We run cameras and antennas on remote masts and repair the equipment in our own workshop.
We need a heavy-duty pan-tilt positioner: a motorised two-axis head that bolts down and aims a load carried on top.

1. Payload 10 kg, with its centre of mass over the middle of the mounting plate and up to 50 mm above it.
2. Pan without end at 0.1 to 100 degrees/s. Tilt from -90 to +40 degrees at 0.1 to 40 degrees/s.
3. 200 stored positions, repeated within 0.1 degree.
4. With the power off it holds 25 N m about the tilt axis. It survives a 200 N push by hand at the plate's edge, downward or sideways.
5. Our mast plates are flat, with four M8 or M10 bolts on a 149 mm square.
6. Payloads are held by M6 or 1/4 inch screws from below: five in a row at 25.5 mm pitch, and four on 76.5 x 110 mm about the same centre.
7. With the plate level it fits within 240 x 240 x 400 mm, cables aside, and weighs no more than 12 kg.
8. Supply is 24 V AC, plus or minus 20%, with at most 70 W for the head itself. The payload also gets 24 V AC at 1 A, 12 V DC at 2 A, RS485, Ethernet and earth. Cables are 9 mm thick.
9. IP66, -35 to +65 °C. Surges of 4 kV on the supply and 2 kV on RS485.
10. Motors and control electronics can be changed with the head still on its mast, using hand tools. Bearings and seals are stock sizes.
11. 2,000 a year. The maker is a metalworking shop that assembles by hand. It can pay for dedicated tooling on the few large pieces, but not for press tools for small ones.

# The design

**What the payload asks of two axes**

I start with tilt, because it lifts. I put the plate's top 83 mm above the tilt axis, so the payload's centre is 133 mm out. Tilted fully over, that is 98 N x 0.133 m = 13 N m; the arm adds under 1 N m by estimate. The 25 N m holding load is higher, but only has to be held.

Pan lifts nothing. With the tilt axis 50 mm ahead of the pan axis, the payload swings out to 183 mm, an inertia of 10 x 0.183² = 0.33 kg m². Reaching 100 degrees/s in half a second takes 1.75 / 0.5 x 0.33 = 1.2 N m. The rest of the pan torque is for seals and wind.

The hand load sizes the structure: 200 N sideways at 360 mm height puts 200 x 0.253 = 51 N m on the housing's floor.

**An arm in a slot**

The plate could ride on two arms outside the housing. They would stand over the side covers, and every repair would begin by stripping the payload off. So I use one central arm in a slot 38 mm wide, with a bearing in each cheek. Both sides of the housing then open fully, and the covers slide out under the plate's lips with about 4 mm to spare. The housing's back slopes at 36.5 degrees, so at +40 the arm's table still clears it by about 3.5 mm.

For pan, I considered a motor in the pedestal. Endless turning needs a slip ring on the axis, and its 62 mm flange leaves only about 30 mm to the pedestal's wall, against a motor 56 mm square. So both motors ride in the housing. A hollow spindle is keyed into the pedestal with its worm wheel fixed, and the worm walks round it. The slip ring hangs below, and a 12 mm tube through the 14 mm bore turns its rotor and guards the leads.

**Holding without power**

A spur or planetary gear of 120 to 1 would pass 25 / 120 = 0.2 N m back to a stepper, which needs current or a brake to resist that. A single-start worm of module 1.5 on a 50-tooth bronze wheel has a lead angle of 4.5 degrees and locks itself. Both axes use the same bought set, shaft, carrier and sensor bridge.

The worm alone is not enough for tilt. A motor that gives 0.6 N m when slow, through 50 to 1 at 38% starting efficiency, makes 11 N m. A belt from 20 to 48 teeth raises the ratio to 120.

- Tilt: at 40 degrees/s the motor turns at 800 rpm and gives 0.5 N m: 0.5 x 120 x 0.49 = 29 N m. From rest it is 0.6 x 120 x 0.38 = 27 N m. The need is under 14.
- Pan: 20 to 24 teeth make 60 to 1. At 1,000 rpm, 0.3 x 60 x 0.57 = 10 N m.

At 27 N m the wheel's teeth carry 27 / 0.0375 = 720 N. The wheel's key bears on 16 x 3 mm, so 2,160 N gives 45 MPa. The wheel overhangs its 6005 bearing by 15 mm, so this force alone loads that bearing with 720 x 81 / 66 = 880 N. The teeth's separating force brings it to about 1 kN, still small for its size.

Pan has to resist tipping. Two ball bearings in the places of the taper bearings' cups would have centres 21 mm apart and carry 47 / 0.021 = 2.2 kN each under the hand load. Taper rollers 32006, back to back, spread their load lines to about 35 mm and carry 1.3 kN. A spacer and a picked shim between the cones set the preload, so the locknut can clamp the stack solid.

**Castings, sheet and turned parts**

Pedestal, housing, two covers, arm and pan frame are die cast in A380. At 2,000 a year these are the pieces that earn dies. The housing is open on both sides, so its cores draw sideways and a slide forms the slot. Its walls are 4.2 to 5.6 mm thick. The floor is heavier because it takes the whole tipping moment, and is 5.2 mm under the frame's screws. Rims and milled bosses carry 0.5 mm of stock, and both tilt bearings sit in one straight bore.

Small flat parts are laser cut and bent, which needs no press tools. The payload plate is 3 mm aluminium with bent lips, held by four M5 screws to a steel saddle on the arm. Under the plate, 8.2 mm is free above the arm's lid; an M6 cap head on a washer takes 7.6. Spindle, tilt shaft and worm shafts are turned and ground.

**Keeping water out and power flowing**

Each cover squeezes a 3 mm silicone foam cord by a third in its groove, and its screws have bonded seals. Lip seals close both axes; foam gaskets close the two lids, which stop on cast lands.

At their ratings of 6.8 and 16 N m the motors deliver 6.8 x 1.75 / 0.57 + 16 x 0.70 / 0.49 = 44 W. I estimate 64 W for the whole head. With a full payload the supply draws about 7 A, so the slip ring has 10 A rings. Varistors and surge diodes at the inlet, in the pedestal, clamp surges ahead of it. The control and power boards sit on a tray that leads the drivers' heat into the casting. Payload leads pass through the hollow tilt shaft and the arm.

**Putting it together, and taking it apart**

Worm and motor units are built on the bench. The pan gear goes into the housing through its open side and is screwed from below. Arm, tilt shaft, bearings and wheel follow. Two set screws draw each carrier back to a backlash of 0.04 mm before the motor goes in. The worms' pulleys have no flanges, so belts slide on sideways with the motor slack. The board tray follows, then the head goes onto the pedestal. With the covers off, tray, belts and motors come out in reverse.

**Check against the request**

1. Payload: met by calculation on both axes: tilt has 27 N m against under 14, pan 10 against 1.2 plus seals and wind.
2. Ranges: met; pan is endless, and tilt has stops 3 degrees past each end. Top speeds are met by calculation at 24 V; at 20% less they are to be tested, as is smoothness at 0.1 degree/s, 1 to 2 rpm at the motors.
3. Stored positions depend on the controller's program; they and the repeat are to be tested. Backlash alone is 0.04 / 37.5 = 0.06 degree. There is no encoder, so steps lost without a stall show only at the sensors.
4. Holding: the worm locks by friction; creep under vibration is to be tested, and would call for a power-off brake. For the hand load I estimate 100 MPa in the housing's floor, where A380 yields at about 160, and 0.11 degree of lean while it lasts (8% more at +40 degrees, where the edge stands higher), also to be tested.
5. Mast bolts: met, four tapered cast holes on 149 mm, 10.5 mm at the narrowest.
6. Payload holes: met, nine of 7 mm.
7. Size: met at 216 x 214 x 360 mm over the lip screws' heads, within 240 x 240 x 400. Mass: met at about 10 kg of 12.
8. Supply: the rails and data lines are provided, and both glands fit 9 mm cable. At 20% over, the drivers' rail can reach 24 x 1.2 x 1.41 = 41 V; all parts on it must be rated for that. The 70 W limit is to be tested, once the losses behind my 64 W are worked out.
9. Sealing, cold and surges: to be tested, with nitrile of a grade rated to -35 °C. At +65 °C, scanning without end, I estimate 146 °C in the pan driver against its limit of 150. That is the thinnest margin here, too thin for an estimate: the driver needs a better heat path or less current.
10. Service: met for motors, belts and control electronics, missed for the inlet board with its fuses. Bearings, belts and seals are stock sizes; worm and wheel must be replaced as a matched pair.
11. Tooling: met, six casting dies, two steel-rule dies for gaskets and one plain extruded profile for the worm carriers.

Two more points stay open. The main fuses sit in the pedestal under the bottom lid, so changing one means unbolting the head; the pedestal needs a sealed hatch in its side. And at +40 degrees the payload cable bends to a radius of about 30 mm, only 3.3 times its thickness, so a flexible type rated for that must be found, or the arm's gland moved.

design.py (build123d, millimetres) builds the pieces and their assembly, and ends with product, the parts list, where each made piece names the folder of its shop programs. Its other words: bodies: what moves as one, the first standing still; joins: how the copies of a body hold; joints: a tree, each at 0 in the pose drawn; couples: gears, screws, belts and cables; cables: drawn only; order: each copy with the way it comes from, and how far; show: about six seconds of the product at work; stands: false if it is held, hung or bolted down; mounted: what a wall, door or bench holds; carries: the load of its use; yearly: how many are made in a year; spec: the ratings, loads, sizes and flows of such a product; drives: what moves each axis; tools: tool points with their payload. Part 1 of 3:

FILE: design.py
import functools
import math

from build123d import *


UP = (Align.CENTER, Align.CENTER, Align.MIN)
DOWN = (Align.CENTER, Align.CENTER, Align.MAX)
STOCK = 0.5  # left on the machined faces of die castings
DRAFT = 1.5  # bosses and ribs
PITCH = {3: 0.5, 4: 0.7, 5: 0.8, 10: 1, 20: 1.5, 25: 1.5}
GASKET_T, GASKET_GAP = 2, 1.3  # gaskets of closed-cell EPDM foam, free and squeezed
LAND, LAND_PLAY = 2, 0.6  # over a lid screw's diameter: the cast land that the lid is clamped on, and the gasket's hole round it

# Axes
TILT_X, TILT_Z = 50, 277
TILT_RANGE = (-90, 40)
TOP = 360

# Pedestal
FLANGE, FLANGE_T, FLANGE_CORNER = 170, 10, 5.5
BOLT_PITCH, BOLT_HOLE = 149, 11  # clearance for M8 or M10 mounting bolts
TRUNK_FOOT, TRUNK_TOP, TRUNK_H = 136, 122, 94
LEDGE_Z, DAIS, DAIS_CORNER, DAIS_LEAN, DAIS_EDGE = 91.5, 115, 4, 20, 2  # the trunk ends in a ledge round a raised, round-edged dais
TRUNK_CORNERS = (6.5, 3.5)  # chamfers at foot and top
TRUNK_WALL, ROOF_T, ROOF_BEVEL = 4, 4.5, 3
PANEL_RISE, PANEL_TOP, PANEL_W = 1, 91, (122, 114)
VEE_W, VEE_TIP, VEE_DEPTH = 82, 21, 0.6
RIB_PITCH, RIB_T, RIB_TOE, RIB_TOP = 72.5, (5.8, 4.2), 82.5, 65
VIAL_Y, VIAL_D, VIAL_L, VIAL_Z = -77.5, 6, 25, 7
VIAL_FRAME = (32, 11, 0.6)
FOOT_RIM, LID_SEAT = 4, 6  # the flange is hollow underneath
LID, LID_T, LID_CORNER = 139, 2, 10
LID_ROW, LID_PITCH = 63.5, 46
LID_SCREWS = [p for a in (-LID_ROW, LID_ROW) for b in (-LID_PITCH, 0, LID_PITCH) for p in ((a, b), (b, a))]
SOCKET_D, SOCKET_Z, SEAT_D, SEAT_Z = 38, 77, 46, 95  # boss that takes the spindle
INLET_Y, INLET_Z, INLET_PAD = -22, 49, 2.5
PEDESTAL_EARTH = (-40, 0)
TRUNK_LEAN = math.degrees(math.atan2((TRUNK_FOOT - TRUNK_TOP) / 2, TRUNK_H - FLANGE_T))

# Housing and covers, in side view: x, z, corner radius (negative where hollow)
CROWN, SLOPE, FLOOR = 58, 36.5, 101.5
FRONT, SHOULDER = TILT_X + CROWN, -108
PROFILE = [(-83, FLOOR, 22), (89, FLOOR, 20), (89, 146, -26), (104.5, 172, 34)] + [
    (x, TILT_Z + (CROWN + (x - TILT_X) * math.sin(math.radians(SLOPE))) / math.cos(math.radians(SLOPE)), r) for x, r in ((FRONT + 2, CROWN), (SHOULDER, 48))]
SEAM, BELLY = 45, 0.6  # half the housing's width; its draft toward the middle
SLOT, SLOT_DRAFT = 19, 0.7  # the arm swings in this slot
SLOT_FLOOR = ((-70, 261), (-45, 254), (0, 252), (FRONT, 238))  # falls to the front, and is sunk under the gland for the payload cable's bend
CHEEK = 24  # inner face of the slot's walls
HOUSING_WALL = (4.2, 5.3, 4.6)  # at the near rim, where the cores meet, at the far rim
HOUSING_FLOOR = (5.7, 6.6, 6)  # the same for the floor, which takes the whole overturning moment
COVER_ROWS = ((SEAM, 0), (64, 5), (77, 36))  # distance from the middle, inset from the profile
COVER_ROOM = ((SEAM, 7), (62.5, 8), (74.5, 36.6))
COVER_BLEND = 6
COVER_SCREWS = [(-74.5, 118.5), (79.5, 118.5), (100, 267), (4.5, 307), (-96, 218)]
COVER_SEATS, COVER_BORE = (59.5, 59.5, 50.5, 50.5, 50.5), 8.6  # the two lower screws lie flush
CORD_D, CORD_INSET, GROOVE_W, GROOVE_DEPTH = 3, 2.55, 2.5, 2  # sponge cord, gripped by its groove and squeezed by a third
DOWEL_D, DOWEL_L, DOWEL_WALL, DOWEL_SUNK = 6, 10, 0.75, 7.5  # ISO 13337 sleeves round the two lower screws locate a cover
COVER_WASHER, FRAME_WASHER, WASHER_LIP = (4.5, 5.4, 7), (5.7, 7.4, 10), 0.15  # bonded seals, 1 thick: bores of lip and ring, outside; the free lip stands proud
DOWEL_SEAT = (6.1, 3)  # their holes in the housing
BOSS_D = 9  # round M4 threads
FRAME_SEAT, FRAME_PILOT, FRAME_SCREW = 107, 64, 27.5  # the pan frame on the housing's floor
SPOT_FACE = FLOOR + 0.3  # under the heads of the frame's screws
FRAME_FACING = 41  # half the width of that seat
FRAME_SCREWS = [(x * FRAME_SCREW, y * FRAME_SCREW) for x in (-1, 1) for y in (-1, 1)]
BULKHEAD = (9, 203)  # its free corner
TOOLING_HOLES = [(32, 225), (62, 225), (92, 222)]  # in the bulkhead, to hold the casting for milling
TRAY_SCREWS = [(-56, 115.5), (58, 115.5), (91, 188), (-83, 171)]
PAN_PLATE_SCREWS = [(-83, 171), (-55, 250), (-18, 245)]
BRACKET_SCREWS = [(80, 167), (80, 250), (27, 250)]
HOUSING_EARTH, CLIP_AT = (-30, 271), (-11, 268)  # on the near cheek

# Tilt arm and payload plate; heights from the tilt axis
HUB_R, HUB_HALF, HUB_BORE = 20.5, 15, 28
ARM_HALF, ARM_NECK, ARM_FLARE = (15.3, 17), (22.5, 38.5), 25
ARM_WALL, ARM_ROOM = 5.5, 9
TABLE, TABLE_Z = (82, 80), (64.5, 68.5)  # low enough for M6 cap heads on washers between lid and plate
OUTLET_Z = 51
WAY_D, WAY_Y = 12, -3  # cable way from the shaft into the arm
ARM_LID = (74, 48, 2)
ARM_LID_SCREWS = [(x * 14, y * 19) for x in (-1, 1) for y in (-1, 1)]
SADDLE_SCREWS = [(x * 28, y * 32) for x in (-1, 1) for y in (-1, 1)]
PLATE_L, PLATE_W, PLATE_T, LIP, LIP_CORNER = 125, 200, 3, 21.5, 4
LIP_PITCH, LIP_SCREW, LIP_HOLE = 90, 14, 6
LIP_WASHER, LIP_SPRING = (5.3, 10, 1), (5.6, 9.2, 1.2)  # ISO 7089 and DIN 127 washers: bore, outside, thickness
PAYLOAD_HOLE = 7  # clearance for M6 or 1/4-20 camera screws
PAYLOAD_HOLES = [(k * 25.5, 0) for k in range(-2, 3)] + [(x * 76.5 / 2, y * 110 / 2) for x in (-1, 1) for y in (-1, 1)]
SADDLE_L, SADDLE_TAPER, HEAD_ROOM, SADDLE_SINK = 118, 4, 13, 8.96
SADDLE_W = PLATE_W - 2 * PLATE_T - 0.5  # room for the coats and the bends
SADDLE_WINDOW = (46, 36, 64)  # length, width, distance from the middle
SADDLE_Z = TOP - TILT_Z - 2 * PLATE_T

# Worm set, the same on both axes: a ground single-start worm and a throated wheel, bought as a matched pair. z along the wheel's axis from its middle, the worm at -x
MODULE, TEETH, CENTRES, PRESSURE, BACKLASH = 1.5, 50, 47, 20, 0.04  # the lead angle of 4.5 degrees locks itself
LEAD = math.pi * MODULE
WHEEL_PD = TEETH * MODULE
WORM_PD = 2 * CENTRES - WHEEL_PD
WHEEL_OD = WHEEL_PD + 3 * MODULE
WHEEL_FACE, WHEEL_HUB, WHEEL_ENDS = 12, 36, (-9, 7)
WORM_L, WORM_NECK, WORM_END = 34, 14, 64  # thread; the worm's hub and the shaft's collar; the shaft's end
WORM_PIN, WORM_PIN_AT, WORM_PIN_WALL = 3, 23.5, 0.6  # ISO 8752, through hub and shaft
JOURNAL, JOURNAL_OD, JOURNAL_W, SHIM = 10, 26, 8, 0.2  # ball bearings 6000
PULLEY_BORE, FLAT, FLAT_L = 8, 0.5, 15
CARRIER_L, CARRIER_H, CARRIER_BACK, CARRIER_HOLE = 76, 35, 28, 24.6
WINDOW_L, WINDOW_BACK, WINDOW_R = 56, 14, 5.5
SPINE, CARRIER_SCREWS, BRIDGE_SCREWS, CARRIER_SINK = 21, (-31, -11, 11, 31), (-21.5, 21.5), 8
MESH_SCREWS = [(v, 4) for v in (CARRIER_SCREWS[0], CARRIER_SCREWS[-1])]  # set screws that bear on the outer carrier screws and set the backlash
CAP_T, CAP_PITCH, CAP_EDGE, CAP_HOLE = 2, 25, 4.5, 21
SHAFT, SHAFT_BORE, SHAFT_END, THREAD_L = 25, 14, 16.5, 9  # ends take KM5 locknuts, M25 x 1.5
KEY_W, KEY_H, KEY_L, KEY_SUNK, KEY_PROUD = 8, 7, 16, 4, 3.3  # DIN 6885; the wheels' keys are square-ended and bear over the whole hub
HUB_KEY_L = 25
SLIDE, PRESS, BALL_FIT = 0.03, 0.02, 0.006  # off or on a shaft's diameter; k5 under ball bearings
NUT_D, NUT_FACE, NUT_H = 38, 32, 7
LOCK_D, LOCK_T, LOCK_TAB, LOCK_SLOT = 42, 1.25, (5, 2), (6, 2.5)  # MB5 tab washer, DIN 5406; width and depth of its inner tab and of the shaft's slot
VANE_T, VANE_R, VANE_TAB, VANE_H, VANE_LEAD = 1, 30, 8, 9, 9
VANE_ANGLES = (180 + TILT_RANGE[0] - VANE_LEAD, 180 + TILT_RANGE[1] + VANE_LEAD)  # a tab's edge cuts the beam 1.4 degrees past each end of the tilt
HOME_ANGLES = (270,)  # one tab, so one home mark in a turn of the pan
VANE_ROOT = VANE_R - 1.5 * VANE_T  # where its bends begin
BRIDGE_T, SENSOR_PITCH, SENSOR_BODY = 2.5, 19, (12, 6.3, 10.8)
STOP_D, STOP_R, STOP_L, STOP_ANGLE = 5, 30.7, 20, -25  # the pin meets cast lugs 3 degrees past each end of the tilt

# Belts, HTD 3M: teeth of the worm's pulley, teeth of the belt, the motor's direction from the worm
BELT_PITCH, BELT_W, MOTOR_TEETH = 3, 9, 20
PAN_BELT, TILT_BELT = (24, 59, 99.6), (48, 80, -113)
PULLEY_HUB, PULLEY_FLANGE, PULLEY_FACE = 7.5, 1.2, 10.3
PULLEY_L = PULLEY_HUB + 2 * PULLEY_FLANGE + PULLEY_FACE
MOTOR_FACE, BELT_AT, BRACKET_T = 32, 50, 3  # along the worm
PULLEY_SEAT = BELT_AT - PULLEY_FACE / 2 - PULLEY_FLANGE  # the shoulder under the worm's pulley
MOTOR_S, MOTOR_PITCH, MOTOR_PILOT, MOTOR_FLANGE, MOTOR_REAR, MOTOR_SHAFT = 56.4, 47.14, 38.1, 5, 14, 21  # NEMA 23
PAN_MOTOR_L, TILT_MOTOR_L = 56, 76
TENSION = 4  # travel in the pan motor plate's slots
JACK_D, JACK_L, JACK_KEY, JACK_GAP = 10, 12, 5, 2.5  # three hollow screws jack the tilt motor's bracket along its belt, by the gap each way
JACK_NUT, JACK_EDGE = (14, 3), 8.5

# Pan bearings and slip ring
CONE_BORE, CUP_D, CONE_W, CUP_W = 30, 55, 17, 13  # taper roller bearings 32006
CUP_SEAT = CUP_D - SLIDE  # N7
CONE_Z, CUP_GAP, COLLAR_D, SEAL_W = 104.5, 8, 40, 7
CONE_SLIP = 0.015  # g6 under the upper cone, which slides down onto the spacer
SPACER, CONE_SHIM = (30.1, 36), 0.2  # bore and outside of the spacer between the cones and of its shim, inside the 32006's cages; the shim's thickness
CLIP_D, CLIP_T, CLIP_GROOVE = 58, 2, 2.15  # DIN 472
CUP_Z = (CONE_Z + CONE_W, CONE_Z + CONE_W + CUP_GAP)
PAN_WHEEL = CUP_Z[1] + CONE_W - WHEEL_ENDS[0]
DECK_Z = PAN_WHEEL - CARRIER_H / 2
FRAME_D, FRAME_ENDS, DECK_T, DECK_RIB = 67, (96.5, 143), 4, 9
FRAME_RING = (104.5, 2.6, 61)  # O-ring groove: height, width, root
FOOT_RING = (35, 1.15)  # diameter and height of the O-ring step under the spindle's collar
SPINDLE_FOOT = SOCKET_Z - THREAD_L
RING_SCREWS = [(26 * math.cos(math.radians(a)), 26 * math.sin(math.radians(a))) for a in (0, 120, 240)]
RING_STANDOFF, RING_D, RING_L, RING_FLANGE, RING_SPIGOT = 15, 35, 48, (62, 3), 7.8
RING_Z = SOCKET_Z - RING_STANDOFF
TUBE_D, TUBE_BORE, TUBE_FLATS, TUBE_L, TUBE_FLAT_L, TUBE_SCREW = 12, 8, 10.5, 113, 5, 3.5

# Tilt bearings, from the middle of the slot
TILT_OD, TILT_W, TILT_FACE = 47, 12, 39  # ball bearings 6005
TILT_WHEEL = TILT_FACE - WHEEL_ENDS[0]
TILT_SHIM = (37, 0.5)  # bore and thickness of the shim under the near retainer
NEAR_FACE = TILT_FACE + TILT_SHIM[1]
SLEEVE = ((37, 1.15), (44, 3.7), (35, 11.5), (31, 12))  # diameter and end of O-ring step, dust ring, seal land, nose
TILT_BOSS, RETAINER_T, RETAINER_HOLE, RETAINER_SINK = 55, 2, 42, 6.72
RETAINER_SCREWS = [(29.5 * math.cos(math.radians(a)), 29.5 * math.sin(math.radians(a))) for a in (8.6, 171.4, 270)]
TILT_SEAL, TILT_TAIL, TAIL_GROOVE = 19.5, 43, 23.9

# Boards
TRAY_T, BOARD_T, BOARD_RISE = 2, 1.6, 6
WING_X, WING_Z, WING_END = 46, (125, 171), -42  # the tray's wing: outer face, edges, tip
CONTROL, CONTROL_AT = (112, 66), (-16, 159)
POWER, POWER_AT = (82, 46), (-1, 148)
INLET_BOARD, INLET_BOARD_Y, INLET_HOLES = (100, 24), 44, [(-26, 0), (26, 0)]  # hangs in the pedestal
CONTROL_HOLES = [(x * 52, y * 29) for x in (-1, 1) for y in (-1, 1)]
POWER_HOLES = [(x * 35, y * 18) for x in (-1, 1) for y in (-1, 1)]
PAD = (44, 16, 7)  # thermal pads, squeezed to the standoffs' height
PAD_AT, POWER_PAD_AT = (-8, 8), (3.5, 13)  # under the two motor drivers and under the 12 V converter
PLUGS = {"XH3": (3, 2.5, 9.9, 9, 6.1), "XH4": (4, 2.5, 12.4, 9, 6.1), "VH2": (2, 3.96, 7.9, 13, 8.5), "VH3": (3, 3.96, 11.8, 13, 8.5), "VH4": (4, 3.96, 15.8, 13, 8.5),
         "XH3 top": (3, 2.5, 9.9, 5, 5.8), "XH4 top": (4, 2.5, 12.4, 5, 5.8), "VH2 top": (2, 3.96, 7.9, 9, 8.5), "VH3 top": (3, 3.96, 11.8, 9, 8.5)}  # JST: ways, pitch, width, length, height
CONTROL_PLUGS = {"J1": ("VH3", -43, -16, 90), "J2": ("XH4", 0, 24, 0), "J3": ("XH4", -47, 0, 90), "J4": ("XH3", 15, 24, 0), "J5": ("XH3", -47, 15, 90),
                 "J6": ("XH3", 28, 24, 0), "J7": ("XH3", 41, 24, 0), "J9": ("XH4", 47, 11, -90), "J10": ("XH4", 47, -3, -90)}  # kind, x, y, the way it faces
POWER_PLUGS = {"J1": ("VH2", -28, -9, 90), "J2": ("VH3", 28, 6, -90), "J3": ("VH4", -28, 5, 90)}
INLET_PLUGS = {"J1": ("VH2 top", -15.5, 3, 90), "J2": ("VH3 top", 15.5, 1, 90), "J3": ("XH3 top", -42, 5.5, 0), "J4": ("XH3 top", -42, -5.5, 0),
               "J5": ("XH4 top", 42, 5.5, 0), "J6": ("XH4 top", 42, -5.5, 0)}
SOCKET_HEEL = 2  # a socket's body behind its pins
PLUG_OUT = 3.5  # a plug beyond its socket
CLINCH_HOLE, STANDOFF_HOLE = 6.4, 4.2  # for self-clinching M5 nuts and M3 standoffs
CLIP_REACH, CLIP_BORE, CLIP_BAND = 12, 8, 1.2  # P-clip
GLAND_D, GLAND_AF, GLAND_H, GLAND_TAIL, CABLE_D = 20, 25, 24, 8, 9


def side(y):
    """The plane of the side view at y, looking from the near side."""
    return Plane.XZ.offset(-y)


def polar(r, angle):
    return r * math.cos(math.radians(angle)), r * math.sin(math.radians(angle))


def spun(x, y, angle):
    return polar(math.hypot(x, y), math.degrees(math.atan2(y, x)) + angle)


def slope(depth, angle=DRAFT):
    return depth * math.tan(math.radians(angle))


def core_drill(d):
    return d - PITCH[d]


def rounded(corners):
    """A face through corners (x, y, radius)."""
    with BuildSketch() as sketch:
        Polygon(*[c[:2] for c in corners], align=None)
        for x, y, r in corners:
            if r:
                fillet(sketch.vertices().sort_by_distance((x, y, 0))[0], r)
    return sketch.sketch.face()


def octagon(size, corner):
    h = size / 2
    return rounded([(*spun(x, y, a), 0) for a in range(0, 360, 90) for x, y in ((h, corner - h), (h, h - corner))])


@functools.cache
def profile(inset, least=8):
    """The housing's side view, drawn in by inset; no corner is tighter than least."""
    corners = []
    for k, (x, z, r) in enumerate(PROFILE):
        a = (Vector(x, z) - Vector(PROFILE[k - 1][:2])).normalized()
        b = (Vector(PROFILE[(k + 1) % len(PROFILE)][:2]) - Vector(x, z)).normalized()
        p = Vector(x, z) + Vector(-a.Y - b.Y, a.X + b.X) * (inset / (1 + a.dot(b)))
        corners.append((p.X, p.Y, max(r - inset, least) if r > 0 else min(inset, 8) - r))
    return rounded(corners)


def post(plane, points, d, height, draft=DRAFT):
    """Drafted bosses that stand on plane and are d across at their tips."""
    return [Solid.make_cone(d / 2 + slope(height, draft), d / 2, height, plane.shift_origin(plane.from_local_coords(p))) for p in points]


def side_post(points, d, root, tip, draft=DRAFT):
    """The same across the housing, at points of the side view, from y = root to y = tip."""
    return [post(Plane((x, root, z), z_dir=(0, tip - root, 0)), [(0, 0)], d, abs(tip - root), draft)[0] for x, z in points]


def tongue(root, height, d, draft, length=10):
    """A drafted rib or pocket with a round end on the z axis, d wide at its tip, that runs off along x."""
    with BuildPart() as rib:
        for z, wide in ((root, d + 2 * slope(abs(height), draft)), (root + height, d)):
            with BuildSketch(Plane.XY.offset(z)):
                SlotCenterPoint((length / 2, 0), (0, 0), wide)
        loft()
    return rib.part


def toward_wall(point):
    """From a point of the side view to the middle of the nearest wall."""
    return profile(2).outer_wire().closest_points(Vertex(*point, 0))[0] - Vector(point)


def tapped(plane, points, d, depth=None, through=0):
    """Threads at their major diameter that run into plane: blind ones end in a drilled length with its point."""
    if through:
        section = [(0, 0), (d / 2, 0), (d / 2, -through), (0, -through)]
    else:
        r, end = core_drill(d) / 2, depth + 2 * PITCH[d]
        section = [(0, 0), (d / 2, 0), (d / 2, -depth), (r, -depth), (r, -end), (0, -end - slope(r, 20))]
    hole = Solid.revolve(Face(Wire.make_polygon([(r, 0, z) for r, z in section])), 360, Axis.Z)
    return [plane.location * Pos(*p) * hole for p in points]


def turned(section):
    """A round piece from its half section (r, z)."""
    with BuildPart() as piece:
        with BuildSketch(Plane.XZ):
            Polygon(*section, align=None)
        revolve(axis=Axis.Z)
    return piece.part


def slot_floor(x):
    n = sum(x > knee for knee, _ in SLOT_FLOOR[1:-1])
    (x0, z0), (x1, z1) = SLOT_FLOOR[n:n + 2]
    return z0 + (x - x0) * (z1 - z0) / (x1 - x0)


def slot_line(length):
    """The corners of the slot's floor, run on to this length each way."""
    return [(-length, slot_floor(-length)), *SLOT_FLOOR[1:-1], (length, slot_floor(length))]


def trunk_half(z):
    return TRUNK_FOOT / 2 - slope(z - FLANGE_T, TRUNK_LEAN)


def belt_centres(belt):
    """The distance between the pulleys of that belt."""
    free = (belt[1] - (belt[0] + MOTOR_TEETH) / 2) * BELT_PITCH / 4
    return free + math.sqrt(free ** 2 - ((belt[0] - MOTOR_TEETH) * BELT_PITCH / math.pi) ** 2 / 8)


PAN_UNIT = Location((0, 0, PAN_WHEEL))
TILT_UNIT = Plane((TILT_X, TILT_WHEEL, TILT_Z), x_dir=(0, 0, 1), z_dir=(0, 1, 0)).location
ON_WORM = Location((-CENTRES, 0, 0), (90, 0, 0))
PAN_MOTOR, TILT_MOTOR = [(unit * ON_WORM * Pos(*polar(belt_centres(belt), belt[2]), MOTOR_FACE)).position for unit, belt in ((PAN_UNIT, PAN_BELT), (TILT_UNIT, TILT_BELT))]
INLET = Plane((-trunk_half(INLET_Z), INLET_Y, INLET_Z), x_dir=(0, 1, 0), z_dir=(-1, 0, slope(1, TRUNK_LEAN)))
OUTLET = Plane((-ARM_NECK[0] - slope(OUTLET_Z - ARM_NECK[1], ARM_FLARE), 0, OUTLET_Z), x_dir=(0, 1, 0), z_dir=(-1, 0, -slope(1, ARM_FLARE)))
TILT_PADS = [(TILT_X + v, TILT_Z - CENTRES - SPINE) for v in CARRIER_SCREWS]
TILT_RESTS = [(TILT_X + v, TILT_Z - CENTRES + 6) for v in (CARRIER_SCREWS[0], CARRIER_SCREWS[-1])]
TILT_LUGS = [(TILT_X + x, TILT_Z + z) for x, z in RETAINER_SCREWS]
DECK_SCREWS = [(-CENTRES - SPINE, v) for v in CARRIER_SCREWS]
ON_CONTROL = Plane((CONTROL_AT[0], SEAM + TRAY_T + BOARD_RISE, CONTROL_AT[1]), x_dir=(-1, 0, 0), z_dir=(0, 1, 0)).location
ON_INLET = Location((0, INLET_BOARD_Y, RING_Z), (180, 0, 0))
INLET_POSTS = [(x, INLET_BOARD_Y - y) for x, y in INLET_HOLES]
ROOF_BOSSES = RING_SCREWS + INLET_POSTS + [PEDESTAL_EARTH]
ON_POWER = Plane((WING_X + BOARD_RISE, *POWER_AT), x_dir=(0, 1, 0), z_dir=(1, 0, 0)).location
MOTOR_SCREWS = [(x * MOTOR_PITCH / 2, y * MOTOR_PITCH / 2) for x in (-1, 1) for y in (-1, 1)]
CAP_SCREWS = [(x * CAP_PITCH / 2, y * CAP_PITCH / 2) for x in (-1, 1) for y in (-1, 1)]
THREAD_DEPTH = {"cover": 11, "boss": 9, "cap": 7.5, "roof": 10, "frame": 11}


# ---- Die castings

@functools.cache
def pedestal_casting():
    roof = TRUNK_H - ROOF_T
    under_roof = Plane.XY.offset(roof).reverse()
    flip = lambda points: [(x, -y) for x, y in points]
    bolts = GridLocations(BOLT_PITCH, BOLT_PITCH, 2, 2).local_locations
    with BuildPart() as room:
        rows = ((LID_SEAT, TRUNK_WALL, 4.5), (roof - ROOF_BEVEL, TRUNK_WALL, 1.5), (roof, TRUNK_WALL + ROOF_BEVEL, 1.5))
        loft([Plane.XY.offset(z) * octagon(2 * (trunk_half(z) - wall), c) for z, wall, c in rows], ruled=True)
        high = roof - LID_SEAT
        for x, y in LID_SCREWS:  # ribs that run into the wall take the lid's screws
            place = Location((x, y), round(math.degrees(math.atan2(y, x)) / 90) * 90)
            add(place * tongue(roof, -high, 9.4, DRAFT), mode=Mode.SUBTRACT)
        add(post(under_roof, [(0, 0)], SOCKET_D, roof - SOCKET_Z + STOCK, 2.5), mode=Mode.SUBTRACT)
        add(post(under_roof, flip(ROOF_BOSSES), BOSS_D, roof - SOCKET_Z + STOCK, 2.5), mode=Mode.SUBTRACT)
        for angle in (0, 60, 120):  # ribs from the socket to the walls
            with BuildSketch(Plane(origin=(0, 0, roof), x_dir=(0, 0, -1), z_dir=(*polar(1, angle), 0))):
                Polygon((0, -2), (10, -1.5), (10, 1.5), (0, 2), align=None)
            extrude(amount=TRUNK_FOOT / 2, both=True, mode=Mode.SUBTRACT)
        with BuildSketch(INLET.offset(-1)):  # thicker wall for the gland's thread
            Polygon((-12, 14), (-14, -48), (14, -48), (12, 14), align=None)
        extrude(amount=1 - TRUNK_WALL - INLET_PAD, mode=Mode.SUBTRACT)
    with BuildPart() as pedestal:
        with BuildSketch(Plane.XY.offset(-STOCK)):
            add(octagon(FLANGE, FLANGE_CORNER))
        extrude(amount=FLANGE_T + STOCK, taper=DRAFT)
        fillet(pedestal.faces().sort_by(Axis.Z)[-1].edges(), 1)
        loft([Plane.XY.offset(z) * octagon(2 * trunk_half(z), c) for z, c in zip((FLANGE_T, LEDGE_Z), TRUNK_CORNERS)])
        with BuildSketch(Plane.XY.offset(LEDGE_Z)):
            add(octagon(DAIS, DAIS_CORNER))
        extrude(amount=TRUNK_H - LEDGE_Z, taper=DAIS_LEAN)
        fillet(pedestal.faces().sort_by(Axis.Z)[-1].edges(), DAIS_EDGE)
        add(post(Plane.XY.offset(TRUNK_H), [(0, 0)], SEAT_D, SEAT_Z + STOCK - TRUNK_H, 30))
        for turn in (0, 180):  # raised panels with a sunk vee
            wall = Plane(Rot(0, 0, turn) * Plane((0, -TRUNK_FOOT / 2, FLANGE_T), x_dir=(1, 0, 0), z_dir=(0, -1, slope(1, TRUNK_LEAN))).location)
            high = PANEL_TOP - FLANGE_T
            with BuildSketch(wall):
                Polygon((-PANEL_W[0] / 2, -1), (PANEL_W[0] / 2, -1), (PANEL_W[1] / 2, high), (-PANEL_W[1] / 2, high), align=None)
            extrude(amount=PANEL_RISE)
            with BuildSketch(wall.offset(PANEL_RISE)):
                add(rounded([(0, VEE_TIP - FLANGE_T, 2), (VEE_W / 2, high + 1, 0), (-VEE_W / 2, high + 1, 0)]))
            extrude(amount=-VEE_DEPTH, mode=Mode.SUBTRACT)
        for turn in (0, 90, 180):  # ribs on all walls but the gland's
            for x in (-RIB_PITCH / 2, RIB_PITCH / 2):
                loft([Rot(0, 0, turn) * Pos(x, -(toe + TRUNK_TOP / 2) / 2, z) * Face.make_rect(t, toe - TRUNK_TOP / 2)
                      for z, t, toe in zip((FLANGE_T, RIB_TOP), RIB_T, (RIB_TOE, trunk_half(RIB_TOP) - 0.2))])
        with BuildSketch(Plane.XY.offset(FLANGE_T)):
            with Locations((0, VIAL_Y)):
                RectangleRounded(*VIAL_FRAME[:2], 1)
        extrude(amount=VIAL_FRAME[2], taper=20)
        with BuildSketch(Plane.XY.offset(-STOCK)) as hollow:
            Rectangle(FLANGE - 2 * FOOT_RIM, FLANGE - 2 * FOOT_RIM)
            with Locations(bolts):
                Circle(BOLT_HOLE / 2 + FOOT_RIM, mode=Mode.SUBTRACT)
            with GridLocations(FLANGE, FLANGE, 2, 2):
                Rectangle(FLANGE - BOLT_PITCH, FLANGE - BOLT_PITCH, mode=Mode.SUBTRACT)
            with Locations((0, VIAL_Y - 2)):
                Rectangle(VIAL_FRAME[0] + 1, 17, mode=Mode.SUBTRACT)
            fillet(hollow.vertices(), 1)
        extrude(amount=LID_SEAT + STOCK, taper=4, mode=Mode.SUBTRACT)
        add(room.part, mode=Mode.SUBTRACT)
        add(post(Plane.XY.offset(LID_SEAT).reverse(), flip(LID_SCREWS), 4 + LAND, GASKET_GAP, 8))
        add(post(Plane.XY.offset(LID_SEAT - GASKET_GAP), LID_SCREWS, 2.4, 9, 2.5), mode=Mode.SUBTRACT)
        with BuildSketch(Plane.XY.offset(FLANGE_T + VIAL_FRAME[2]).reverse()):
            with Locations((0, -VIAL_Y)):
                RectangleRounded(VIAL_L + 1.2, VIAL_D + 0.7, 1)
        extrude(amount=FLANGE_T + VIAL_FRAME[2] - VIAL_Z + VIAL_D / 2, taper=3.5, mode=Mode.SUBTRACT)
        add(post(Plane.XY.offset(FLANGE_T).reverse(), [b.position for b in bolts], BOLT_HOLE - 0.5, FLANGE_T + STOCK, 3), mode=Mode.SUBTRACT)
        add(post(Plane.XY.offset(SOCKET_Z - STOCK), [(0, 0)], SHAFT - 2.2, SEAT_Z - SOCKET_Z + 2 * STOCK, 2.2), mode=Mode.SUBTRACT)
    return pedestal.part


def keyed_bore(d):
    """A hub's bore with its DIN 6885 keyway toward -x."""
    with BuildSketch() as bore:
        Circle(d / 2)
        Rectangle(d / 2 + KEY_PROUD, KEY_W, align=(Align.MAX, Align.CENTER))
    return bore.sketch


def make_pedestal():
    below = lambda z: Plane((0, 0, z), x_dir=(1, 0, 0), z_dir=(0, 0, -1))
    with BuildPart() as pedestal:
        add(pedestal_casting())
        Box(FLANGE + 2, FLANGE + 2, 2, align=DOWN, mode=Mode.SUBTRACT)
        with Locations((0, 0, SOCKET_Z)):
            Cylinder(SOCKET_D / 2 + 1, 1, align=DOWN, mode=Mode.SUBTRACT)
            with Locations(ROOF_BOSSES):
                Cylinder(BOSS_D / 2 + 1, 1, align=DOWN, mode=Mode.SUBTRACT)
        with Locations((0, 0, SEAT_Z)):
            Cylinder(SEAT_D, 1, align=UP, mode=Mode.SUBTRACT)
        with BuildSketch(Plane.XY.offset(SOCKET_Z)):
            add(keyed_bore(SHAFT))
        extrude(amount=SEAT_Z - SOCKET_Z, mode=Mode.SUBTRACT)
        with Locations((0, 0, SEAT_Z)):
            Cone(SHAFT / 2, SHAFT / 2 + 0.6, 0.6, align=DOWN, mode=Mode.SUBTRACT)
        add(tapped(below(LID_SEAT - GASKET_GAP), [(x, -y) for x, y in LID_SCREWS], 4, THREAD_DEPTH["boss"]), mode=Mode.SUBTRACT)
        add(tapped(below(SOCKET_Z), [(x, -y) for x, y in ROOF_BOSSES], 4, THREAD_DEPTH["roof"]), mode=Mode.SUBTRACT)
        add(tapped(INLET, [(0, 0)], GLAND_D, through=GLAND_TAIL), mode=Mode.SUBTRACT)
    return pedestal.part


@functools.cache
def slot_core(length=150, high=120):
    """The slot between the housing's cheeks."""
    return Solid.make_loft([Wire.make_polygon([(x, -SLOT, z), (x, SLOT, z), (x, SLOT + slope(high, SLOT_DRAFT), z + high), (x, -SLOT - slope(high, SLOT_DRAFT), z + high)]) for x, z in slot_line(length)], ruled=True)


def wall_rib(point, root, tip, t=4, way=None, draft=1):
    """Ties a boss to the nearest wall."""
    way = way or toward_wall(point)
    place = Location(Vector(point) + way / 2, math.degrees(math.atan2(way.Y, way.X)))
    return Solid.make_loft([(side(y) * place * Face.make_rect(way.length, w)).outer_wire() for y, w in ((root, t + 2 * slope(abs(tip - root), draft)), (tip, t))], ruled=True)


@functools.cache
def housing_casting():
    rim, boss = SEAM + STOCK, {-1: NEAR_FACE + STOCK, 1: TILT_FACE + STOCK}
    axis = [(TILT_X, TILT_Z)]
    with BuildPart() as room:
        loft([side(y) * profile(t) for y, t in zip((-rim, CHEEK, rim), HOUSING_WALL)], ruled=True)
        loft([side(y) * rounded([(-120, FLOOR, 0), (120, FLOOR, 0), (120, FLOOR + t, 0), (-120, FLOOR + t, 0)]) for y, t in zip((-rim, CHEEK, rim), HOUSING_FLOOR)], ruled=True, mode=Mode.SUBTRACT)
        loft([side(y) * rounded([*[(x, z - t, 0) for x, z in slot_line(120)], (120, TOP, 0), (-120, TOP, 0)]) for y, t in ((-CHEEK, 4), (CHEEK, 5))], mode=Mode.SUBTRACT)
        loft([side(y) * rounded([(BULKHEAD[0] + e, BULKHEAD[1] + e, 6), (120, BULKHEAD[1] + e, 0), (120, 250, 0), (BULKHEAD[0] + e, 250, 0)]) for y, e in ((CHEEK - 4, 0.3), (CHEEK, 0))], mode=Mode.SUBTRACT)
        bosses = side_post(COVER_SCREWS, BOSS_D, CHEEK, rim, 1.8) + side_post(COVER_SCREWS[:2], BOSS_D - 0.4, CHEEK, -rim, 0.75) + side_post(COVER_SCREWS[4:], BOSS_D - 1.2, CHEEK, -rim, 1.05)
        bosses += side_post(COVER_SCREWS[2:4], BOSS_D, -CHEEK, -rim, 1.8)
        bosses += [wall_rib(p, CHEEK, way * rim, t, draft=draft) for p in COVER_SCREWS[:2] for way, t, draft in ((1, 7.4, 1), (-1, 7.2, 0.75))]
        for way, lug, draft in ((-1, BOSS_D - 0.4, 2.1), (1, BOSS_D, 2.4)):
            bosses += side_post(axis, TILT_BOSS, way * CHEEK, way * boss[way], draft) + side_post(TILT_LUGS, lug, way * CHEEK, way * boss[way], draft)
        bosses += side_post(TILT_PADS + TILT_RESTS, BOSS_D + 1, CHEEK, TILT_WHEEL - CARRIER_H / 2 + STOCK, 3.5)
        bosses += side_post(TRAY_SCREWS, BOSS_D, CHEEK, rim, 2) + [wall_rib(p, CHEEK, rim - 2, 4 if p[1] < 130 else 8) for p in TRAY_SCREWS]
        bosses += side_post(PAN_PLATE_SCREWS, BOSS_D - 1, CHEEK, -MOTOR_FACE - STOCK, 1.15) + [wall_rib(PAN_PLATE_SCREWS[0], CHEEK, 2 - MOTOR_FACE, 7.2)]
        bosses += [wall_rib((x, z), CHEEK, -CHEEK, 7.4, Vector(0, slot_floor(x) - 2 - z)) for x, z in PAN_PLATE_SCREWS[1:]]
        bosses += side_post(BRACKET_SCREWS[:1], BOSS_D - 0.4, CHEEK, -rim, 0.75) + [wall_rib(BRACKET_SCREWS[0], CHEEK, 2 - rim)]
        bosses += side_post(BRACKET_SCREWS[1:], BOSS_D, -CHEEK, -rim, 2) + side_post([HOUSING_EARTH, CLIP_AT], BOSS_D, -CHEEK, -TILT_FACE - STOCK, 2.4)
        for one in bosses:
            add(one, mode=Mode.SUBTRACT)
    with BuildPart() as housing:
        loft([side(y) * profile(inset) for y, inset in ((-rim, 0), (0, -BELLY), (rim, 0))], ruled=True)
        add(room.part, mode=Mode.SUBTRACT)
        add(slot_core(), mode=Mode.SUBTRACT)
        for way in (-1, 1):
            add(side_post(axis, TILT_OD - 2.6, way * boss[way], way * (SLOT - 1), 2.2), mode=Mode.SUBTRACT)
        add(side_post(TOOLING_HOLES, 6.6, CHEEK - 4, CHEEK, 4), mode=Mode.SUBTRACT)
    return housing.part


def facing(y):
    """A machined face of the housing at y, and points of the side view on it."""
    return Plane((0, y, 0), x_dir=(1, 0, 0), z_dir=(0, math.copysign(1, y), 0)), lambda points: [(x, -math.copysign(1, y) * z) for x, z in points]


HOUSING_THREADS = {"near cover screws": (-SEAM, COVER_SCREWS, 4, "cover"), "far cover screws": (SEAM, COVER_SCREWS, 4, "cover"), "tray screws": (SEAM, TRAY_SCREWS, 4, "boss"),
                   "bracket screws": (-SEAM, BRACKET_SCREWS, 4, "boss"), "motor plate screws": (-MOTOR_FACE, PAN_PLATE_SCREWS, 4, "boss"),
                   "earth and clip screws": (-TILT_FACE, [HOUSING_EARTH, CLIP_AT], 4, "boss"), "far retainer screws": (TILT_FACE, TILT_LUGS, 3, "boss"),
                   "near retainer screws": (-NEAR_FACE, TILT_LUGS, 3, "boss")}


def make_housing():
    pad = TILT_WHEEL - CARRIER_H / 2
    with BuildPart() as housing:
        add(housing_casting())
        with Locations((0, SEAM + 1, TILT_Z), (0, -SEAM - 1, TILT_Z)):
            Box(TOP, 2, 2 * TOP, mode=Mode.SUBTRACT)
        for y, points, d in ((TILT_FACE, [(TILT_X, TILT_Z)], 70), (-NEAR_FACE, [(TILT_X, TILT_Z)], 70), (-TILT_FACE, [HOUSING_EARTH, CLIP_AT], 14),
                             (pad, TILT_PADS + TILT_RESTS, 14), (-MOTOR_FACE, PAN_PLATE_SCREWS, 10)):
            plane, on = facing(y)
            with BuildSketch(plane):
                with Locations(on(points)):
                    Circle(d / 2)
                if d == 70 and y < 0:
                    with Locations(on(BRACKET_SCREWS[1:])):
                        Circle(BOSS_D / 2 + 0.6, mode=Mode.SUBTRACT)
            extrude(amount=STOCK + 0.1, mode=Mode.SUBTRACT)
        with Locations(side(0) * Pos(TILT_X, TILT_Z)):  # both bearing seats in one bore
            add(turned([(0, -TILT_FACE), (TILT_OD / 2 + 0.5, -TILT_FACE), (TILT_OD / 2, 0.5 - TILT_FACE), (TILT_OD / 2, NEAR_FACE - 0.5), (TILT_OD / 2 + 0.5, NEAR_FACE), (0, NEAR_FACE)]), mode=Mode.SUBTRACT)
        for plane, on in map(facing, (-SEAM, SEAM)):
            with BuildSketch(plane):
                with Locations(on(COVER_SCREWS[:2])):
                    Circle(DOWEL_SEAT[0] / 2)
            extrude(amount=-DOWEL_SEAT[1], mode=Mode.SUBTRACT)
        for y, points, d, kind in HOUSING_THREADS.values():
            plane, on = facing(y)
            add(tapped(plane, on(points), d, THREAD_DEPTH[kind]), mode=Mode.SUBTRACT)
        plane, on = facing(pad)
        add(tapped(plane, on(TILT_PADS), 5, through=pad - CHEEK + 4), mode=Mode.SUBTRACT)
        with BuildSketch(Plane.XY.offset(FRAME_SEAT)):  # the pan frame's seat
            RectangleRounded(2 * FRAME_FACING, 2 * FRAME_FACING, 30)
        extrude(amount=3, mode=Mode.SUBTRACT)
        with Locations((0, 0, FRAME_SEAT)):
            Cylinder(FRAME_PILOT / 2, 8, align=DOWN, mode=Mode.SUBTRACT)
            Cone(FRAME_PILOT / 2, FRAME_PILOT / 2 + 0.6, 0.6, align=DOWN, mode=Mode.SUBTRACT)  # leads the O-ring in
            with Locations(FRAME_SCREWS):
                Cylinder(2.75, 8, align=DOWN, mode=Mode.SUBTRACT)
        with Locations([(x, y, SPOT_FACE) for x, y in FRAME_SCREWS]):
            Cylinder(7, 2, align=DOWN, mode=Mode.SUBTRACT)
    return housing.part


@functools.cache
def cover_casting():
    """The near cover, lying on its rim."""
    outward = Plane.XY.offset
    with BuildPart() as room:
        loft([outward(y - SEAM) * profile(inset, 5 if inset < 10 else 7.5) for y, inset in COVER_ROOM], ruled=True)
        fillet([e for e in room.edges() if min(abs(e.center().Z - y + SEAM) for y, _ in COVER_ROOM[1:]) < 0.01], COVER_BLEND / 2)
        add(post(outward(COVER_ROOM[-1][0] - SEAM).reverse(), [(x, -z) for x, z in COVER_SCREWS], COVER_BORE + 4, COVER_ROOM[-1][0] - SEAM, 2.4), mode=Mode.SUBTRACT)
    with BuildPart() as cover:
        loft([outward(y - SEAM) * profile(inset) for y, inset in COVER_ROWS], ruled=True)
        fillet([e for e in cover.edges() if min(abs(e.center().Z - y + SEAM) for y, _ in COVER_ROWS[1:]) < 0.01], COVER_BLEND)
        add(room.part, mode=Mode.SUBTRACT)
        for (x, z), y in zip(COVER_SCREWS, COVER_SEATS):
            way = toward_wall((x, z))
            add(Location((x, z), math.degrees(math.atan2(way.Y, way.X))) * tongue(y - SEAM + 20, -20, COVER_BORE, 2.5), mode=Mode.SUBTRACT)
            add(post(Plane.XY, [(x, z)], 4.4, y - SEAM, 2), mode=Mode.SUBTRACT)
        extrude(cover.faces().sort_by(Axis.Z)[0], amount=STOCK)
    return cover.part


@functools.cache
def make_near_cover():
    with BuildPart() as cover:  # the rim is milled flat, with the cord's groove and the sleeves' holes
        add(cover_casting())
        Box(2 * TOP, 2 * TOP, 1, align=DOWN, mode=Mode.SUBTRACT)
        with BuildSketch():
            add(profile(CORD_INSET - GROOVE_W / 2))
            add(profile(CORD_INSET + GROOVE_W / 2), mode=Mode.SUBTRACT)
        extrude(amount=GROOVE_DEPTH, mode=Mode.SUBTRACT)
        with Locations(COVER_SCREWS[:2]):
            Cylinder(DOWEL_D / 2, DOWEL_SUNK, align=UP, mode=Mode.SUBTRACT)
    return cover.part


def make_far_cover():
    with BuildPart() as cover:
        add(make_near_cover())
        mirror(about=Plane.XY, mode=Mode.REPLACE)
    return cover.part


def arm_flare(z):
    return ARM_NECK[0] + slope(z - ARM_NECK[1], ARM_FLARE)


@functools.cache
def arm_casting():
    top = TABLE_Z[1]
    with BuildPart() as room:
        rows = ((ARM_ROOM, HUB_R - 3.7, 11.2), (ARM_NECK[1] + 3, ARM_NECK[0] - 4.5, 12), (top, arm_flare(top) - ARM_WALL - 0.5, 12.7))
        loft([Plane.XY.offset(z) * rounded([(-x, -y, 2), (x, -y, 2), (x, y, 2), (-x, y, 2)]) for z, x, y in rows], ruled=True)
        Cylinder(HUB_R - 2.5, 40, rotation=(90, 0, 0), mode=Mode.SUBTRACT)
    with BuildPart() as arm:
        with BuildSketch(Plane.XZ):
            with BuildLine():
                hub = polar(HUB_R, -1)
                Polyline(hub, ARM_NECK, (arm_flare(TABLE_Z[0]), TABLE_Z[0]), (-arm_flare(TABLE_Z[0]), TABLE_Z[0]), (-ARM_NECK[0], ARM_NECK[1]), (-hub[0], hub[1]))
                ThreePointArc((-hub[0], hub[1]), (0, -HUB_R), hub)
            make_face()
        extrude(amount=20, both=True)
        with BuildSketch(Plane.YZ):
            Polygon((-ARM_HALF[0], -HUB_R), (ARM_HALF[0], -HUB_R), (ARM_HALF[1], TABLE_Z[0]), (-ARM_HALF[1], TABLE_Z[0]), align=None)
        extrude(amount=TABLE[0], both=True, mode=Mode.INTERSECT)
        with BuildSketch(Plane.XY.offset(TABLE_Z[0])):
            RectangleRounded(*TABLE, 6)
        extrude(amount=top - TABLE_Z[0], taper=3)
        add(post(Plane.XY.offset(top), SADDLE_SCREWS, BOSS_D, SADDLE_Z + STOCK - top, 3))
        add(post(Plane.XY.offset(top), ARM_LID_SCREWS, 3 + LAND, GASKET_GAP, 8))
        add(room.part, mode=Mode.SUBTRACT)
        add(arm_pin(), mode=Mode.SUBTRACT)
    return arm.part


def arm_pin():
    """The cored hole in the arm's hub."""
    return side_post([(0, 0)], HUB_BORE - 2.8, 17, -17, 1.7)[0]


ARM_THREADS = {"saddle screws": (SADDLE_Z, SADDLE_SCREWS, 4), "lid screws": (TABLE_Z[1] + GASKET_GAP, ARM_LID_SCREWS, 3)}


def make_tilt_arm():
    with BuildPart() as arm:
        add(arm_casting())
        with Locations((0, 0, SADDLE_Z)):
            Box(*TABLE, 2, align=UP, mode=Mode.SUBTRACT)
        for way in (-1, 1):
            with Locations(facing(way * HUB_HALF)[0]):
                Cylinder(HUB_R + 2, 3, align=UP, mode=Mode.SUBTRACT)
                Cone(HUB_BORE / 2, HUB_BORE / 2 + 0.4, 0.4, align=DOWN, mode=Mode.SUBTRACT)
        with BuildSketch(Plane.XZ):
            add(keyed_bore(HUB_BORE), rotation=90)
        extrude(amount=HUB_HALF, both=True, mode=Mode.SUBTRACT)
        with Locations((0, WAY_Y, 0)):
            Cylinder(WAY_D / 2, HUB_R, align=UP, mode=Mode.SUBTRACT)
        for z, points, d in ARM_THREADS.values():
            add(tapped(Plane.XY.offset(z), points, d, through=z - TABLE_Z[0]), mode=Mode.SUBTRACT)
        add(tapped(OUTLET, [(0, 0)], GLAND_D, through=GLAND_TAIL), mode=Mode.SUBTRACT)
    return arm.part


@functools.cache
def frame_casting():
    deck, foot, middle = DECK_Z + STOCK, FRAME_SEAT - STOCK, sum(CUP_Z) / 2
    down = lambda z: Plane.XY.offset(z).reverse()
    back, half = -CENTRES - CARRIER_BACK, CARRIER_L / 2
    with BuildPart() as frame:
        add(post(down(deck), [(0, 0)], FRAME_D - 1.2, deck - FRAME_ENDS[0], 0.8))
        add(post(Plane.XY.offset(deck), [(0, 0)], FRAME_D - 3, FRAME_ENDS[1] - deck, 3))
        add(post(down(deck), FRAME_SCREWS, 10, deck - foot, 1.5))
        for angle in (45, 135):
            with BuildSketch(down(deck)):
                Rectangle(2 * math.hypot(FRAME_SCREW, FRAME_SCREW), 7, rotation=angle)
            extrude(amount=deck - foot, taper=1.5)
        with BuildSketch(down(deck)):
            add(rounded([(back, -half, 5), (-22, -half, 8), (-22, half, 8), (back, half, 5)]))
        extrude(amount=DECK_T + STOCK, taper=3)
        add(post(down(deck - DECK_T), DECK_SCREWS, 10, DECK_RIB, 3))
        for x, y in DECK_SCREWS:
            with BuildSketch(Plane.YZ.offset(x)):
                Polygon((y - 2, deck - DECK_T), (y - 1.4, deck - DECK_RIB - 3), (y + 1.4, deck - DECK_RIB - 3), (y + 2, deck - DECK_T), align=None)
            extrude(amount=-x - 28)
        with BuildSketch(down(deck - DECK_T)):
            with Locations((DECK_SCREWS[0][0], 0)):
                Rectangle(4, CARRIER_SCREWS[-1] - CARRIER_SCREWS[0])
        extrude(amount=DECK_RIB - 2, taper=4)
        for end in FRAME_ENDS:
            add(post(Plane.XY.offset(end) if end < middle else down(end), [(0, 0)], CUP_D - 2.8, abs(middle - end), 2), mode=Mode.SUBTRACT)
        add(post(down(deck), FRAME_SCREWS, 5, deck - foot - 15.5, 2.3), mode=Mode.SUBTRACT)
        add(post(Plane.XY.offset(foot), FRAME_SCREWS, 3, 10, 3), mode=Mode.SUBTRACT)
        add(post(down(deck), DECK_SCREWS, 3, 9, 3), mode=Mode.SUBTRACT)
    return frame.part


def make_pan_frame():
    with BuildPart() as frame:
        add(frame_casting())
        with BuildSketch(Plane.XY.offset(DECK_Z)):
            Rectangle(200, 200)
            Circle(FRAME_D / 2 + 0.5, mode=Mode.SUBTRACT)
        extrude(amount=1, mode=Mode.SUBTRACT)
        r, (z, w, root), low, high = FRAME_PILOT / 2 - SLIDE, FRAME_RING, *FRAME_ENDS
        add(turned([(r - 0.6, low), (50, low), (50, FRAME_SEAT), (r, FRAME_SEAT), (r, z + w / 2), (root / 2, z + w / 2), (root / 2, z - w / 2), (r, z - w / 2), (r, low + 0.6)]), mode=Mode.SUBTRACT)
        add(turned([(0, low), (CUP_SEAT / 2 + 0.6, low), (CUP_SEAT / 2, low + 0.6), (CUP_SEAT / 2, high - 0.6), (CUP_SEAT / 2 + 0.6, high), (0, high)]), mode=Mode.SUBTRACT)
        with Locations((0, 0, CUP_Z[0] + CLIP_T - CLIP_GROOVE), (0, 0, CUP_Z[1] - CLIP_T)):
            Cylinder(CLIP_D / 2, CLIP_GROOVE, align=UP, mode=Mode.SUBTRACT)
        add(tapped(Plane.XY.offset(FRAME_SEAT).reverse(), FRAME_SCREWS, 5, THREAD_DEPTH["frame"]), mode=Mode.SUBTRACT)
        add(tapped(Plane.XY.offset(DECK_Z), DECK_SCREWS, 5, through=DECK_T + DECK_RIB), mode=Mode.SUBTRACT)
    return frame.part


def lid_outline():
    h, c = LID / 2, LID_CORNER
    return rounded([(*spun(x, y, a), 12) for a in range(0, 360, 90) for x, y in ((h, c - h), (h, h - c))])


# ---- Turned and milled pieces

WORM_SHOULDERS = (JOURNAL_W + SHIM - CARRIER_L / 2, CARRIER_L / 2 - JOURNAL_W)


def worm_shaft_section():
    j, p, n, past = (JOURNAL + BALL_FIT) / 2, (PULLEY_BORE - SLIDE) / 2, WORM_NECK / 2, JOURNAL / 2 - 0.1
    back, end, half = WORM_SHOULDERS[0], CARRIER_L / 2, WORM_L / 2
    return [(0, -end), (j - 0.5, -end), (j, 0.5 - end), (j, back), (n, back), (n, -half), (j, -half), (j, end), (past, end + 0.5), (past, PULLEY_SEAT),
            (p, PULLEY_SEAT), (p, WORM_END - 0.5), (p - 0.5, WORM_END), (0, WORM_END)]

def make_worm_shaft():
    with BuildPart() as shaft:  # the worm is shut in between its collar and the bearing, so the pin carries torque only
        add(turned(worm_shaft_section()))
        with Locations((0, PULLEY_BORE / 2 - FLAT, WORM_END - FLAT_L)):
            Box(PULLEY_BORE, 2, FLAT_L, align=(Align.CENTER, Align.MIN, Align.MIN), mode=Mode.SUBTRACT)
        with Locations(Plane.YZ * Pos(0, WORM_PIN_AT)):
            Cylinder(WORM_PIN / 2, WORM_NECK, mode=Mode.SUBTRACT)
    return shaft.part


def carrier_outline():
    h = CARRIER_H / 2
    return rounded([(-CARRIER_BACK, -h, 2), (h, -h, 2), (h, h, 2), (-CARRIER_BACK, h, 2)])


def make_worm_carrier():
    end, top = CARRIER_L / 2, CARRIER_H / 2
    with BuildPart() as carrier:  # cut from an extrusion
        with BuildSketch(Plane.XZ):
            add(carrier_outline())
        extrude(amount=end, both=True)
        with Locations(Plane.XZ):
            add(turned([(0, -end), (JOURNAL_OD / 2 + 0.4, -end), (JOURNAL_OD / 2, 0.4 - end), (JOURNAL_OD / 2, end - 0.4), (JOURNAL_OD / 2 + 0.4, end), (0, end)]), mode=Mode.SUBTRACT)
        with BuildSketch():
            with Locations((-WINDOW_BACK, 0)):
                RectangleRounded(60, WINDOW_L, WINDOW_R, align=(Align.MIN, Align.CENTER))
        extrude(amount=top, both=True, mode=Mode.SUBTRACT)
        with Locations([(-SPINE, v, top) for v in CARRIER_SCREWS]):  # oversize, to set the mesh
            CounterBoreHole(3, 5, CARRIER_SINK)
        add(tapped(Plane.XY.offset(top), [(-SPINE, v) for v in BRIDGE_SCREWS], 4, THREAD_DEPTH["cap"]), mode=Mode.SUBTRACT)
        add(tapped(Plane.YZ.offset(-SPINE), MESH_SCREWS, 4, through=CARRIER_BACK - SPINE), mode=Mode.SUBTRACT)
        for way in (-1, 1):
            add(tapped(facing(way * end)[0], CAP_SCREWS, 4, THREAD_DEPTH["cap"]), mode=Mode.SUBTRACT)
    return carrier.part


def keyway(radius, start, end, through=False):
    """A shaft's keyway on its -x side, from z = start to end; through: it runs on out of the shaft's end."""
    end += KEY_W * through
    with BuildPart() as way:
        with BuildSketch(Plane((KEY_SUNK - radius, 0, (start + end) / 2), x_dir=(0, 0, 1), z_dir=(-1, 0, 0))):
            SlotOverall(end - start, KEY_W)
        extrude(amount=2 * KEY_SUNK)
    return way.part


def tab_slot(start, end):
    """For a tab washer, on a shaft's +x side: full width from z = start, and out of the shaft at end."""
    with BuildPart() as slot:
        with BuildSketch(Plane((SHAFT / 2 - LOCK_SLOT[1], 0, (start + end) / 2), x_dir=(0, 0, 1), z_dir=(1, 0, 0))):
            SlotCenterToCenter(abs(end - start), LOCK_SLOT[0])
        extrude(amount=LOCK_SLOT[1])
    return slot.part


KEY_AT = WHEEL_ENDS[1] - KEY_L / 2
KEYWAY_FROM = KEY_AT - (KEY_L + KEY_W) / 2
LOCK_AT = WHEEL_ENDS[1] + VANE_T
FOOT_KEY_AT = (SOCKET_Z + SEAT_Z) / 2


def spindle_section():
    s, t, c, u, k, b = (SHAFT - SLIDE) / 2, SHAFT / 2, (CONE_BORE + PRESS) / 2, (CONE_BORE - CONE_SLIP) / 2, COLLAR_D / 2, SHAFT_BORE / 2
    foot, step, top = SPINDLE_FOOT, PAN_WHEEL + WHEEL_ENDS[0] - 1, PAN_WHEEL + SHAFT_END
    o, under = FOOT_RING[0] / 2, SEAT_Z + FOOT_RING[1]
    return [(b + 1, foot), (t - 1, foot), (t, foot + 1), (t, foot + THREAD_L), (s, foot + THREAD_L), (s, SEAT_Z), (o, SEAT_Z), (o, under), (k - 0.5, under), (k, under + 1), (k, CONE_Z), (c, CONE_Z),
            (c, CUP_Z[0]), (u, CUP_Z[0]), (u, step - 1), (u - 0.5, step), (s, step), (s, top - THREAD_L), (t, top - THREAD_L), (t, top - 1), (t - 1, top), (b + 1, top), (b, top - 1), (b, foot + 1)]


def make_pan_spindle():
    with BuildPart() as spindle:
        add(turned(spindle_section()))
        add(keyway(SHAFT / 2, FOOT_KEY_AT - KEY_L / 2, FOOT_KEY_AT + KEY_L / 2), mode=Mode.SUBTRACT)
        add(keyway(SHAFT / 2, PAN_WHEEL + KEYWAY_FROM, PAN_WHEEL + SHAFT_END, True), mode=Mode.SUBTRACT)
        add([tab_slot(SOCKET_Z, SPINDLE_FOOT), tab_slot(PAN_WHEEL + LOCK_AT, PAN_WHEEL + SHAFT_END)], mode=Mode.SUBTRACT)
    return spindle.part


def spacer_section():
    b, r, high = SPACER[0] / 2, SPACER[1] / 2, CUP_GAP - CONE_SHIM
    return [(b + 0.4, 0), (r, 0), (r, high), (b, high), (b, 0.4)]


def make_cone_spacer():
    return turned(spacer_section())  # lets the locknut clamp wheel and cones solid


def collar_section():
    """O-ring step, dust ring, seal land and nose, outward from the arm's hub."""
    points, start = [], HUB_HALF
    for d, end in SLEEVE:
        points += [(d / 2, start), (d / 2, HUB_HALF + end)]
        start = HUB_HALF + end
    (r, z), nose = points[5], points[6]
    return points[:5] + [(r, z - 1), (r - 0.5, z), nose] + points[7:]


def tilt_shaft_section():
    s, t, j, h, b = (SHAFT - SLIDE) / 2, SHAFT / 2, (SHAFT + BALL_FIT) / 2, (HUB_BORE - SLIDE) / 2, SHAFT_BORE / 2
    tail, top, groove = -TILT_TAIL, TILT_WHEEL + SHAFT_END, -TILT_FACE - 1.3
    collar = [(r, -z) for r, z in collar_section()[::-1]]
    return [(b + 1, tail), (j - 0.5, tail), (j, tail + 0.5), (j, groove), (TAIL_GROOVE / 2, groove), (TAIL_GROOVE / 2, -TILT_FACE), (j, -TILT_FACE), (j, collar[0][1]), *collar,
            (h, -HUB_HALF), (h, HUB_HALF - 1), (h - 0.5, HUB_HALF - 0.5), (j, HUB_HALF - 0.5), (j, TILT_FACE), (s, TILT_FACE), (s, top - THREAD_L), (t, top - THREAD_L),
            (t, top - 1), (t - 1, top), (b + 1, top), (b, top - 1), (b, tail + 1)]


def make_tilt_shaft():
    with BuildPart() as shaft:
        add(turned(tilt_shaft_section()))
        add(keyway(HUB_BORE / 2, -HUB_KEY_L / 2, HUB_KEY_L / 2), mode=Mode.SUBTRACT)
        add(keyway(SHAFT / 2, TILT_WHEEL + KEYWAY_FROM, TILT_WHEEL + SHAFT_END, True), mode=Mode.SUBTRACT)
        add(tab_slot(TILT_WHEEL + LOCK_AT, TILT_WHEEL + SHAFT_END), mode=Mode.SUBTRACT)
        with Locations(Plane.YZ * Pos(0, WAY_Y)):
            Cylinder(WAY_D / 2, HUB_R, align=UP, mode=Mode.SUBTRACT)
    return shaft.part


def sleeve_section():
    b, outside = SHAFT / 2 + 0.03, [(r, z - HUB_HALF) for r, z in collar_section()]
    return [(b + 0.5, 0), *outside, (b, outside[-1][1]), (b, 0.5)]


def make_seal_sleeve():
    return turned(sleeve_section())


def make_drive_tube():
    with BuildPart() as tube:  # turns the slip ring's rotor with the head
        Cylinder(TUBE_D / 2, TUBE_L, align=UP)
        Cylinder(TUBE_BORE / 2, TUBE_L, align=UP, mode=Mode.SUBTRACT)
        with Locations([(way * (TUBE_FLATS / 2 + 1), 0, TUBE_L) for way in (-1, 1)]):
            Box(2, TUBE_D, TUBE_FLAT_L, align=DOWN, mode=Mode.SUBTRACT)
        add(tapped(Plane.YZ.offset(TUBE_D / 2), [(0, TUBE_SCREW)], 3, through=TUBE_D / 2), mode=Mode.SUBTRACT)
    return tube.part


# ---- Sheet pieces

def cut_out(sketch, thickness, taps=(), d=0):
    with BuildPart() as piece:
        extrude(sketch, amount=thickness, dir=(0, 0, 1))
        if taps:
            add(tapped(Plane.XY.offset(thickness), taps, d, through=thickness), mode=Mode.SUBTRACT)
    return piece.part


def channel(web, lip, width, holes):
    """A web whose two ends are bent down, its top at z = 0. lip: the face of a lip in x and z; holes: their diameter there."""
    t, half = PLATE_T, width / 2
    with BuildPart() as piece:
        extrude(web, amount=t, dir=(0, 0, -1))
        with BuildSketch(Plane.YZ):
            with Locations((half - 2 * t, -2 * t)):
                Circle(2 * t)
                Circle(t, mode=Mode.SUBTRACT)
                Rectangle(2 * t, 2 * t, align=Align.MIN, mode=Mode.INTERSECT)
        extrude(amount=web.bounding_box().max.X, both=True)
        with BuildSketch(side(half)):
            add(lip)
            with Locations([(x, -holes[1]) for x in (-LIP_PITCH / 2, LIP_PITCH / 2)]):
                Circle(holes[0] / 2, mode=Mode.SUBTRACT)
        extrude(amount=t)
        mirror(about=Plane.XZ)
    return piece.part


def lip_outline(length, depth, taper=0):
    x, z = length / 2, -2 * PLATE_T
    return rounded([(-x, z, 0), (taper - x, -depth, LIP_CORNER), (x - taper, -depth, LIP_CORNER), (x, z, 0)])


def plate_web():
    with BuildSketch() as web:
        Rectangle(PLATE_L, PLATE_W - 4 * PLATE_T)
        with Locations(PAYLOAD_HOLES):
            Circle(PAYLOAD_HOLE / 2, mode=Mode.SUBTRACT)
    return web.sketch


def make_payload_plate():
    return channel(plate_web(), lip_outline(PLATE_L, LIP), PLATE_W, (LIP_HOLE, LIP_SCREW))


def saddle_web():
    with BuildSketch() as web:  # room for the payload's screws and washers, up to 8 high
        Rectangle(SADDLE_L, SADDLE_W - 4 * PLATE_T)
        with Locations(PAYLOAD_HOLES):
            Circle(HEAD_ROOM / 2, mode=Mode.SUBTRACT)
        with GridLocations(SADDLE_L, 0, 2, 1):
            Rectangle(SADDLE_L - 2 * PAYLOAD_HOLES[4][0], HEAD_ROOM, mode=Mode.SUBTRACT)
        with GridLocations(0, 2 * SADDLE_WINDOW[2], 1, 2):
            RectangleRounded(*SADDLE_WINDOW[:2], 6, mode=Mode.SUBTRACT)
    return web.sketch


def make_saddle():
    with BuildPart() as saddle:
        add(channel(saddle_web(), lip_outline(SADDLE_L, LIP - PLATE_T, SADDLE_TAPER), SADDLE_W, (CLINCH_HOLE, LIP_SCREW - PLATE_T)))
        with Locations(SADDLE_SCREWS):
            CounterSinkHole(2.25, SADDLE_SINK / 2, PLATE_T + 1, 90)
    return saddle.part


def pierced(outline, *holes):
    """An outline less groups of holes: (points, diameter) or (points, diameter, travel of a slot along y)."""
    with BuildSketch() as sketch:
        add(outline)
        for points, d, *travel in holes:
            with Locations(points):
                if travel:
                    SlotCenterToCenter(travel[0], d, rotation=90, mode=Mode.SUBTRACT)
                else:
                    Circle(d / 2, mode=Mode.SUBTRACT)
    return sketch.sketch


def oblong(length, width, r):
    return rounded([(x * length / 2, y * width / 2, r) for x, y in ((-1, -1), (1, -1), (1, 1), (-1, 1))])
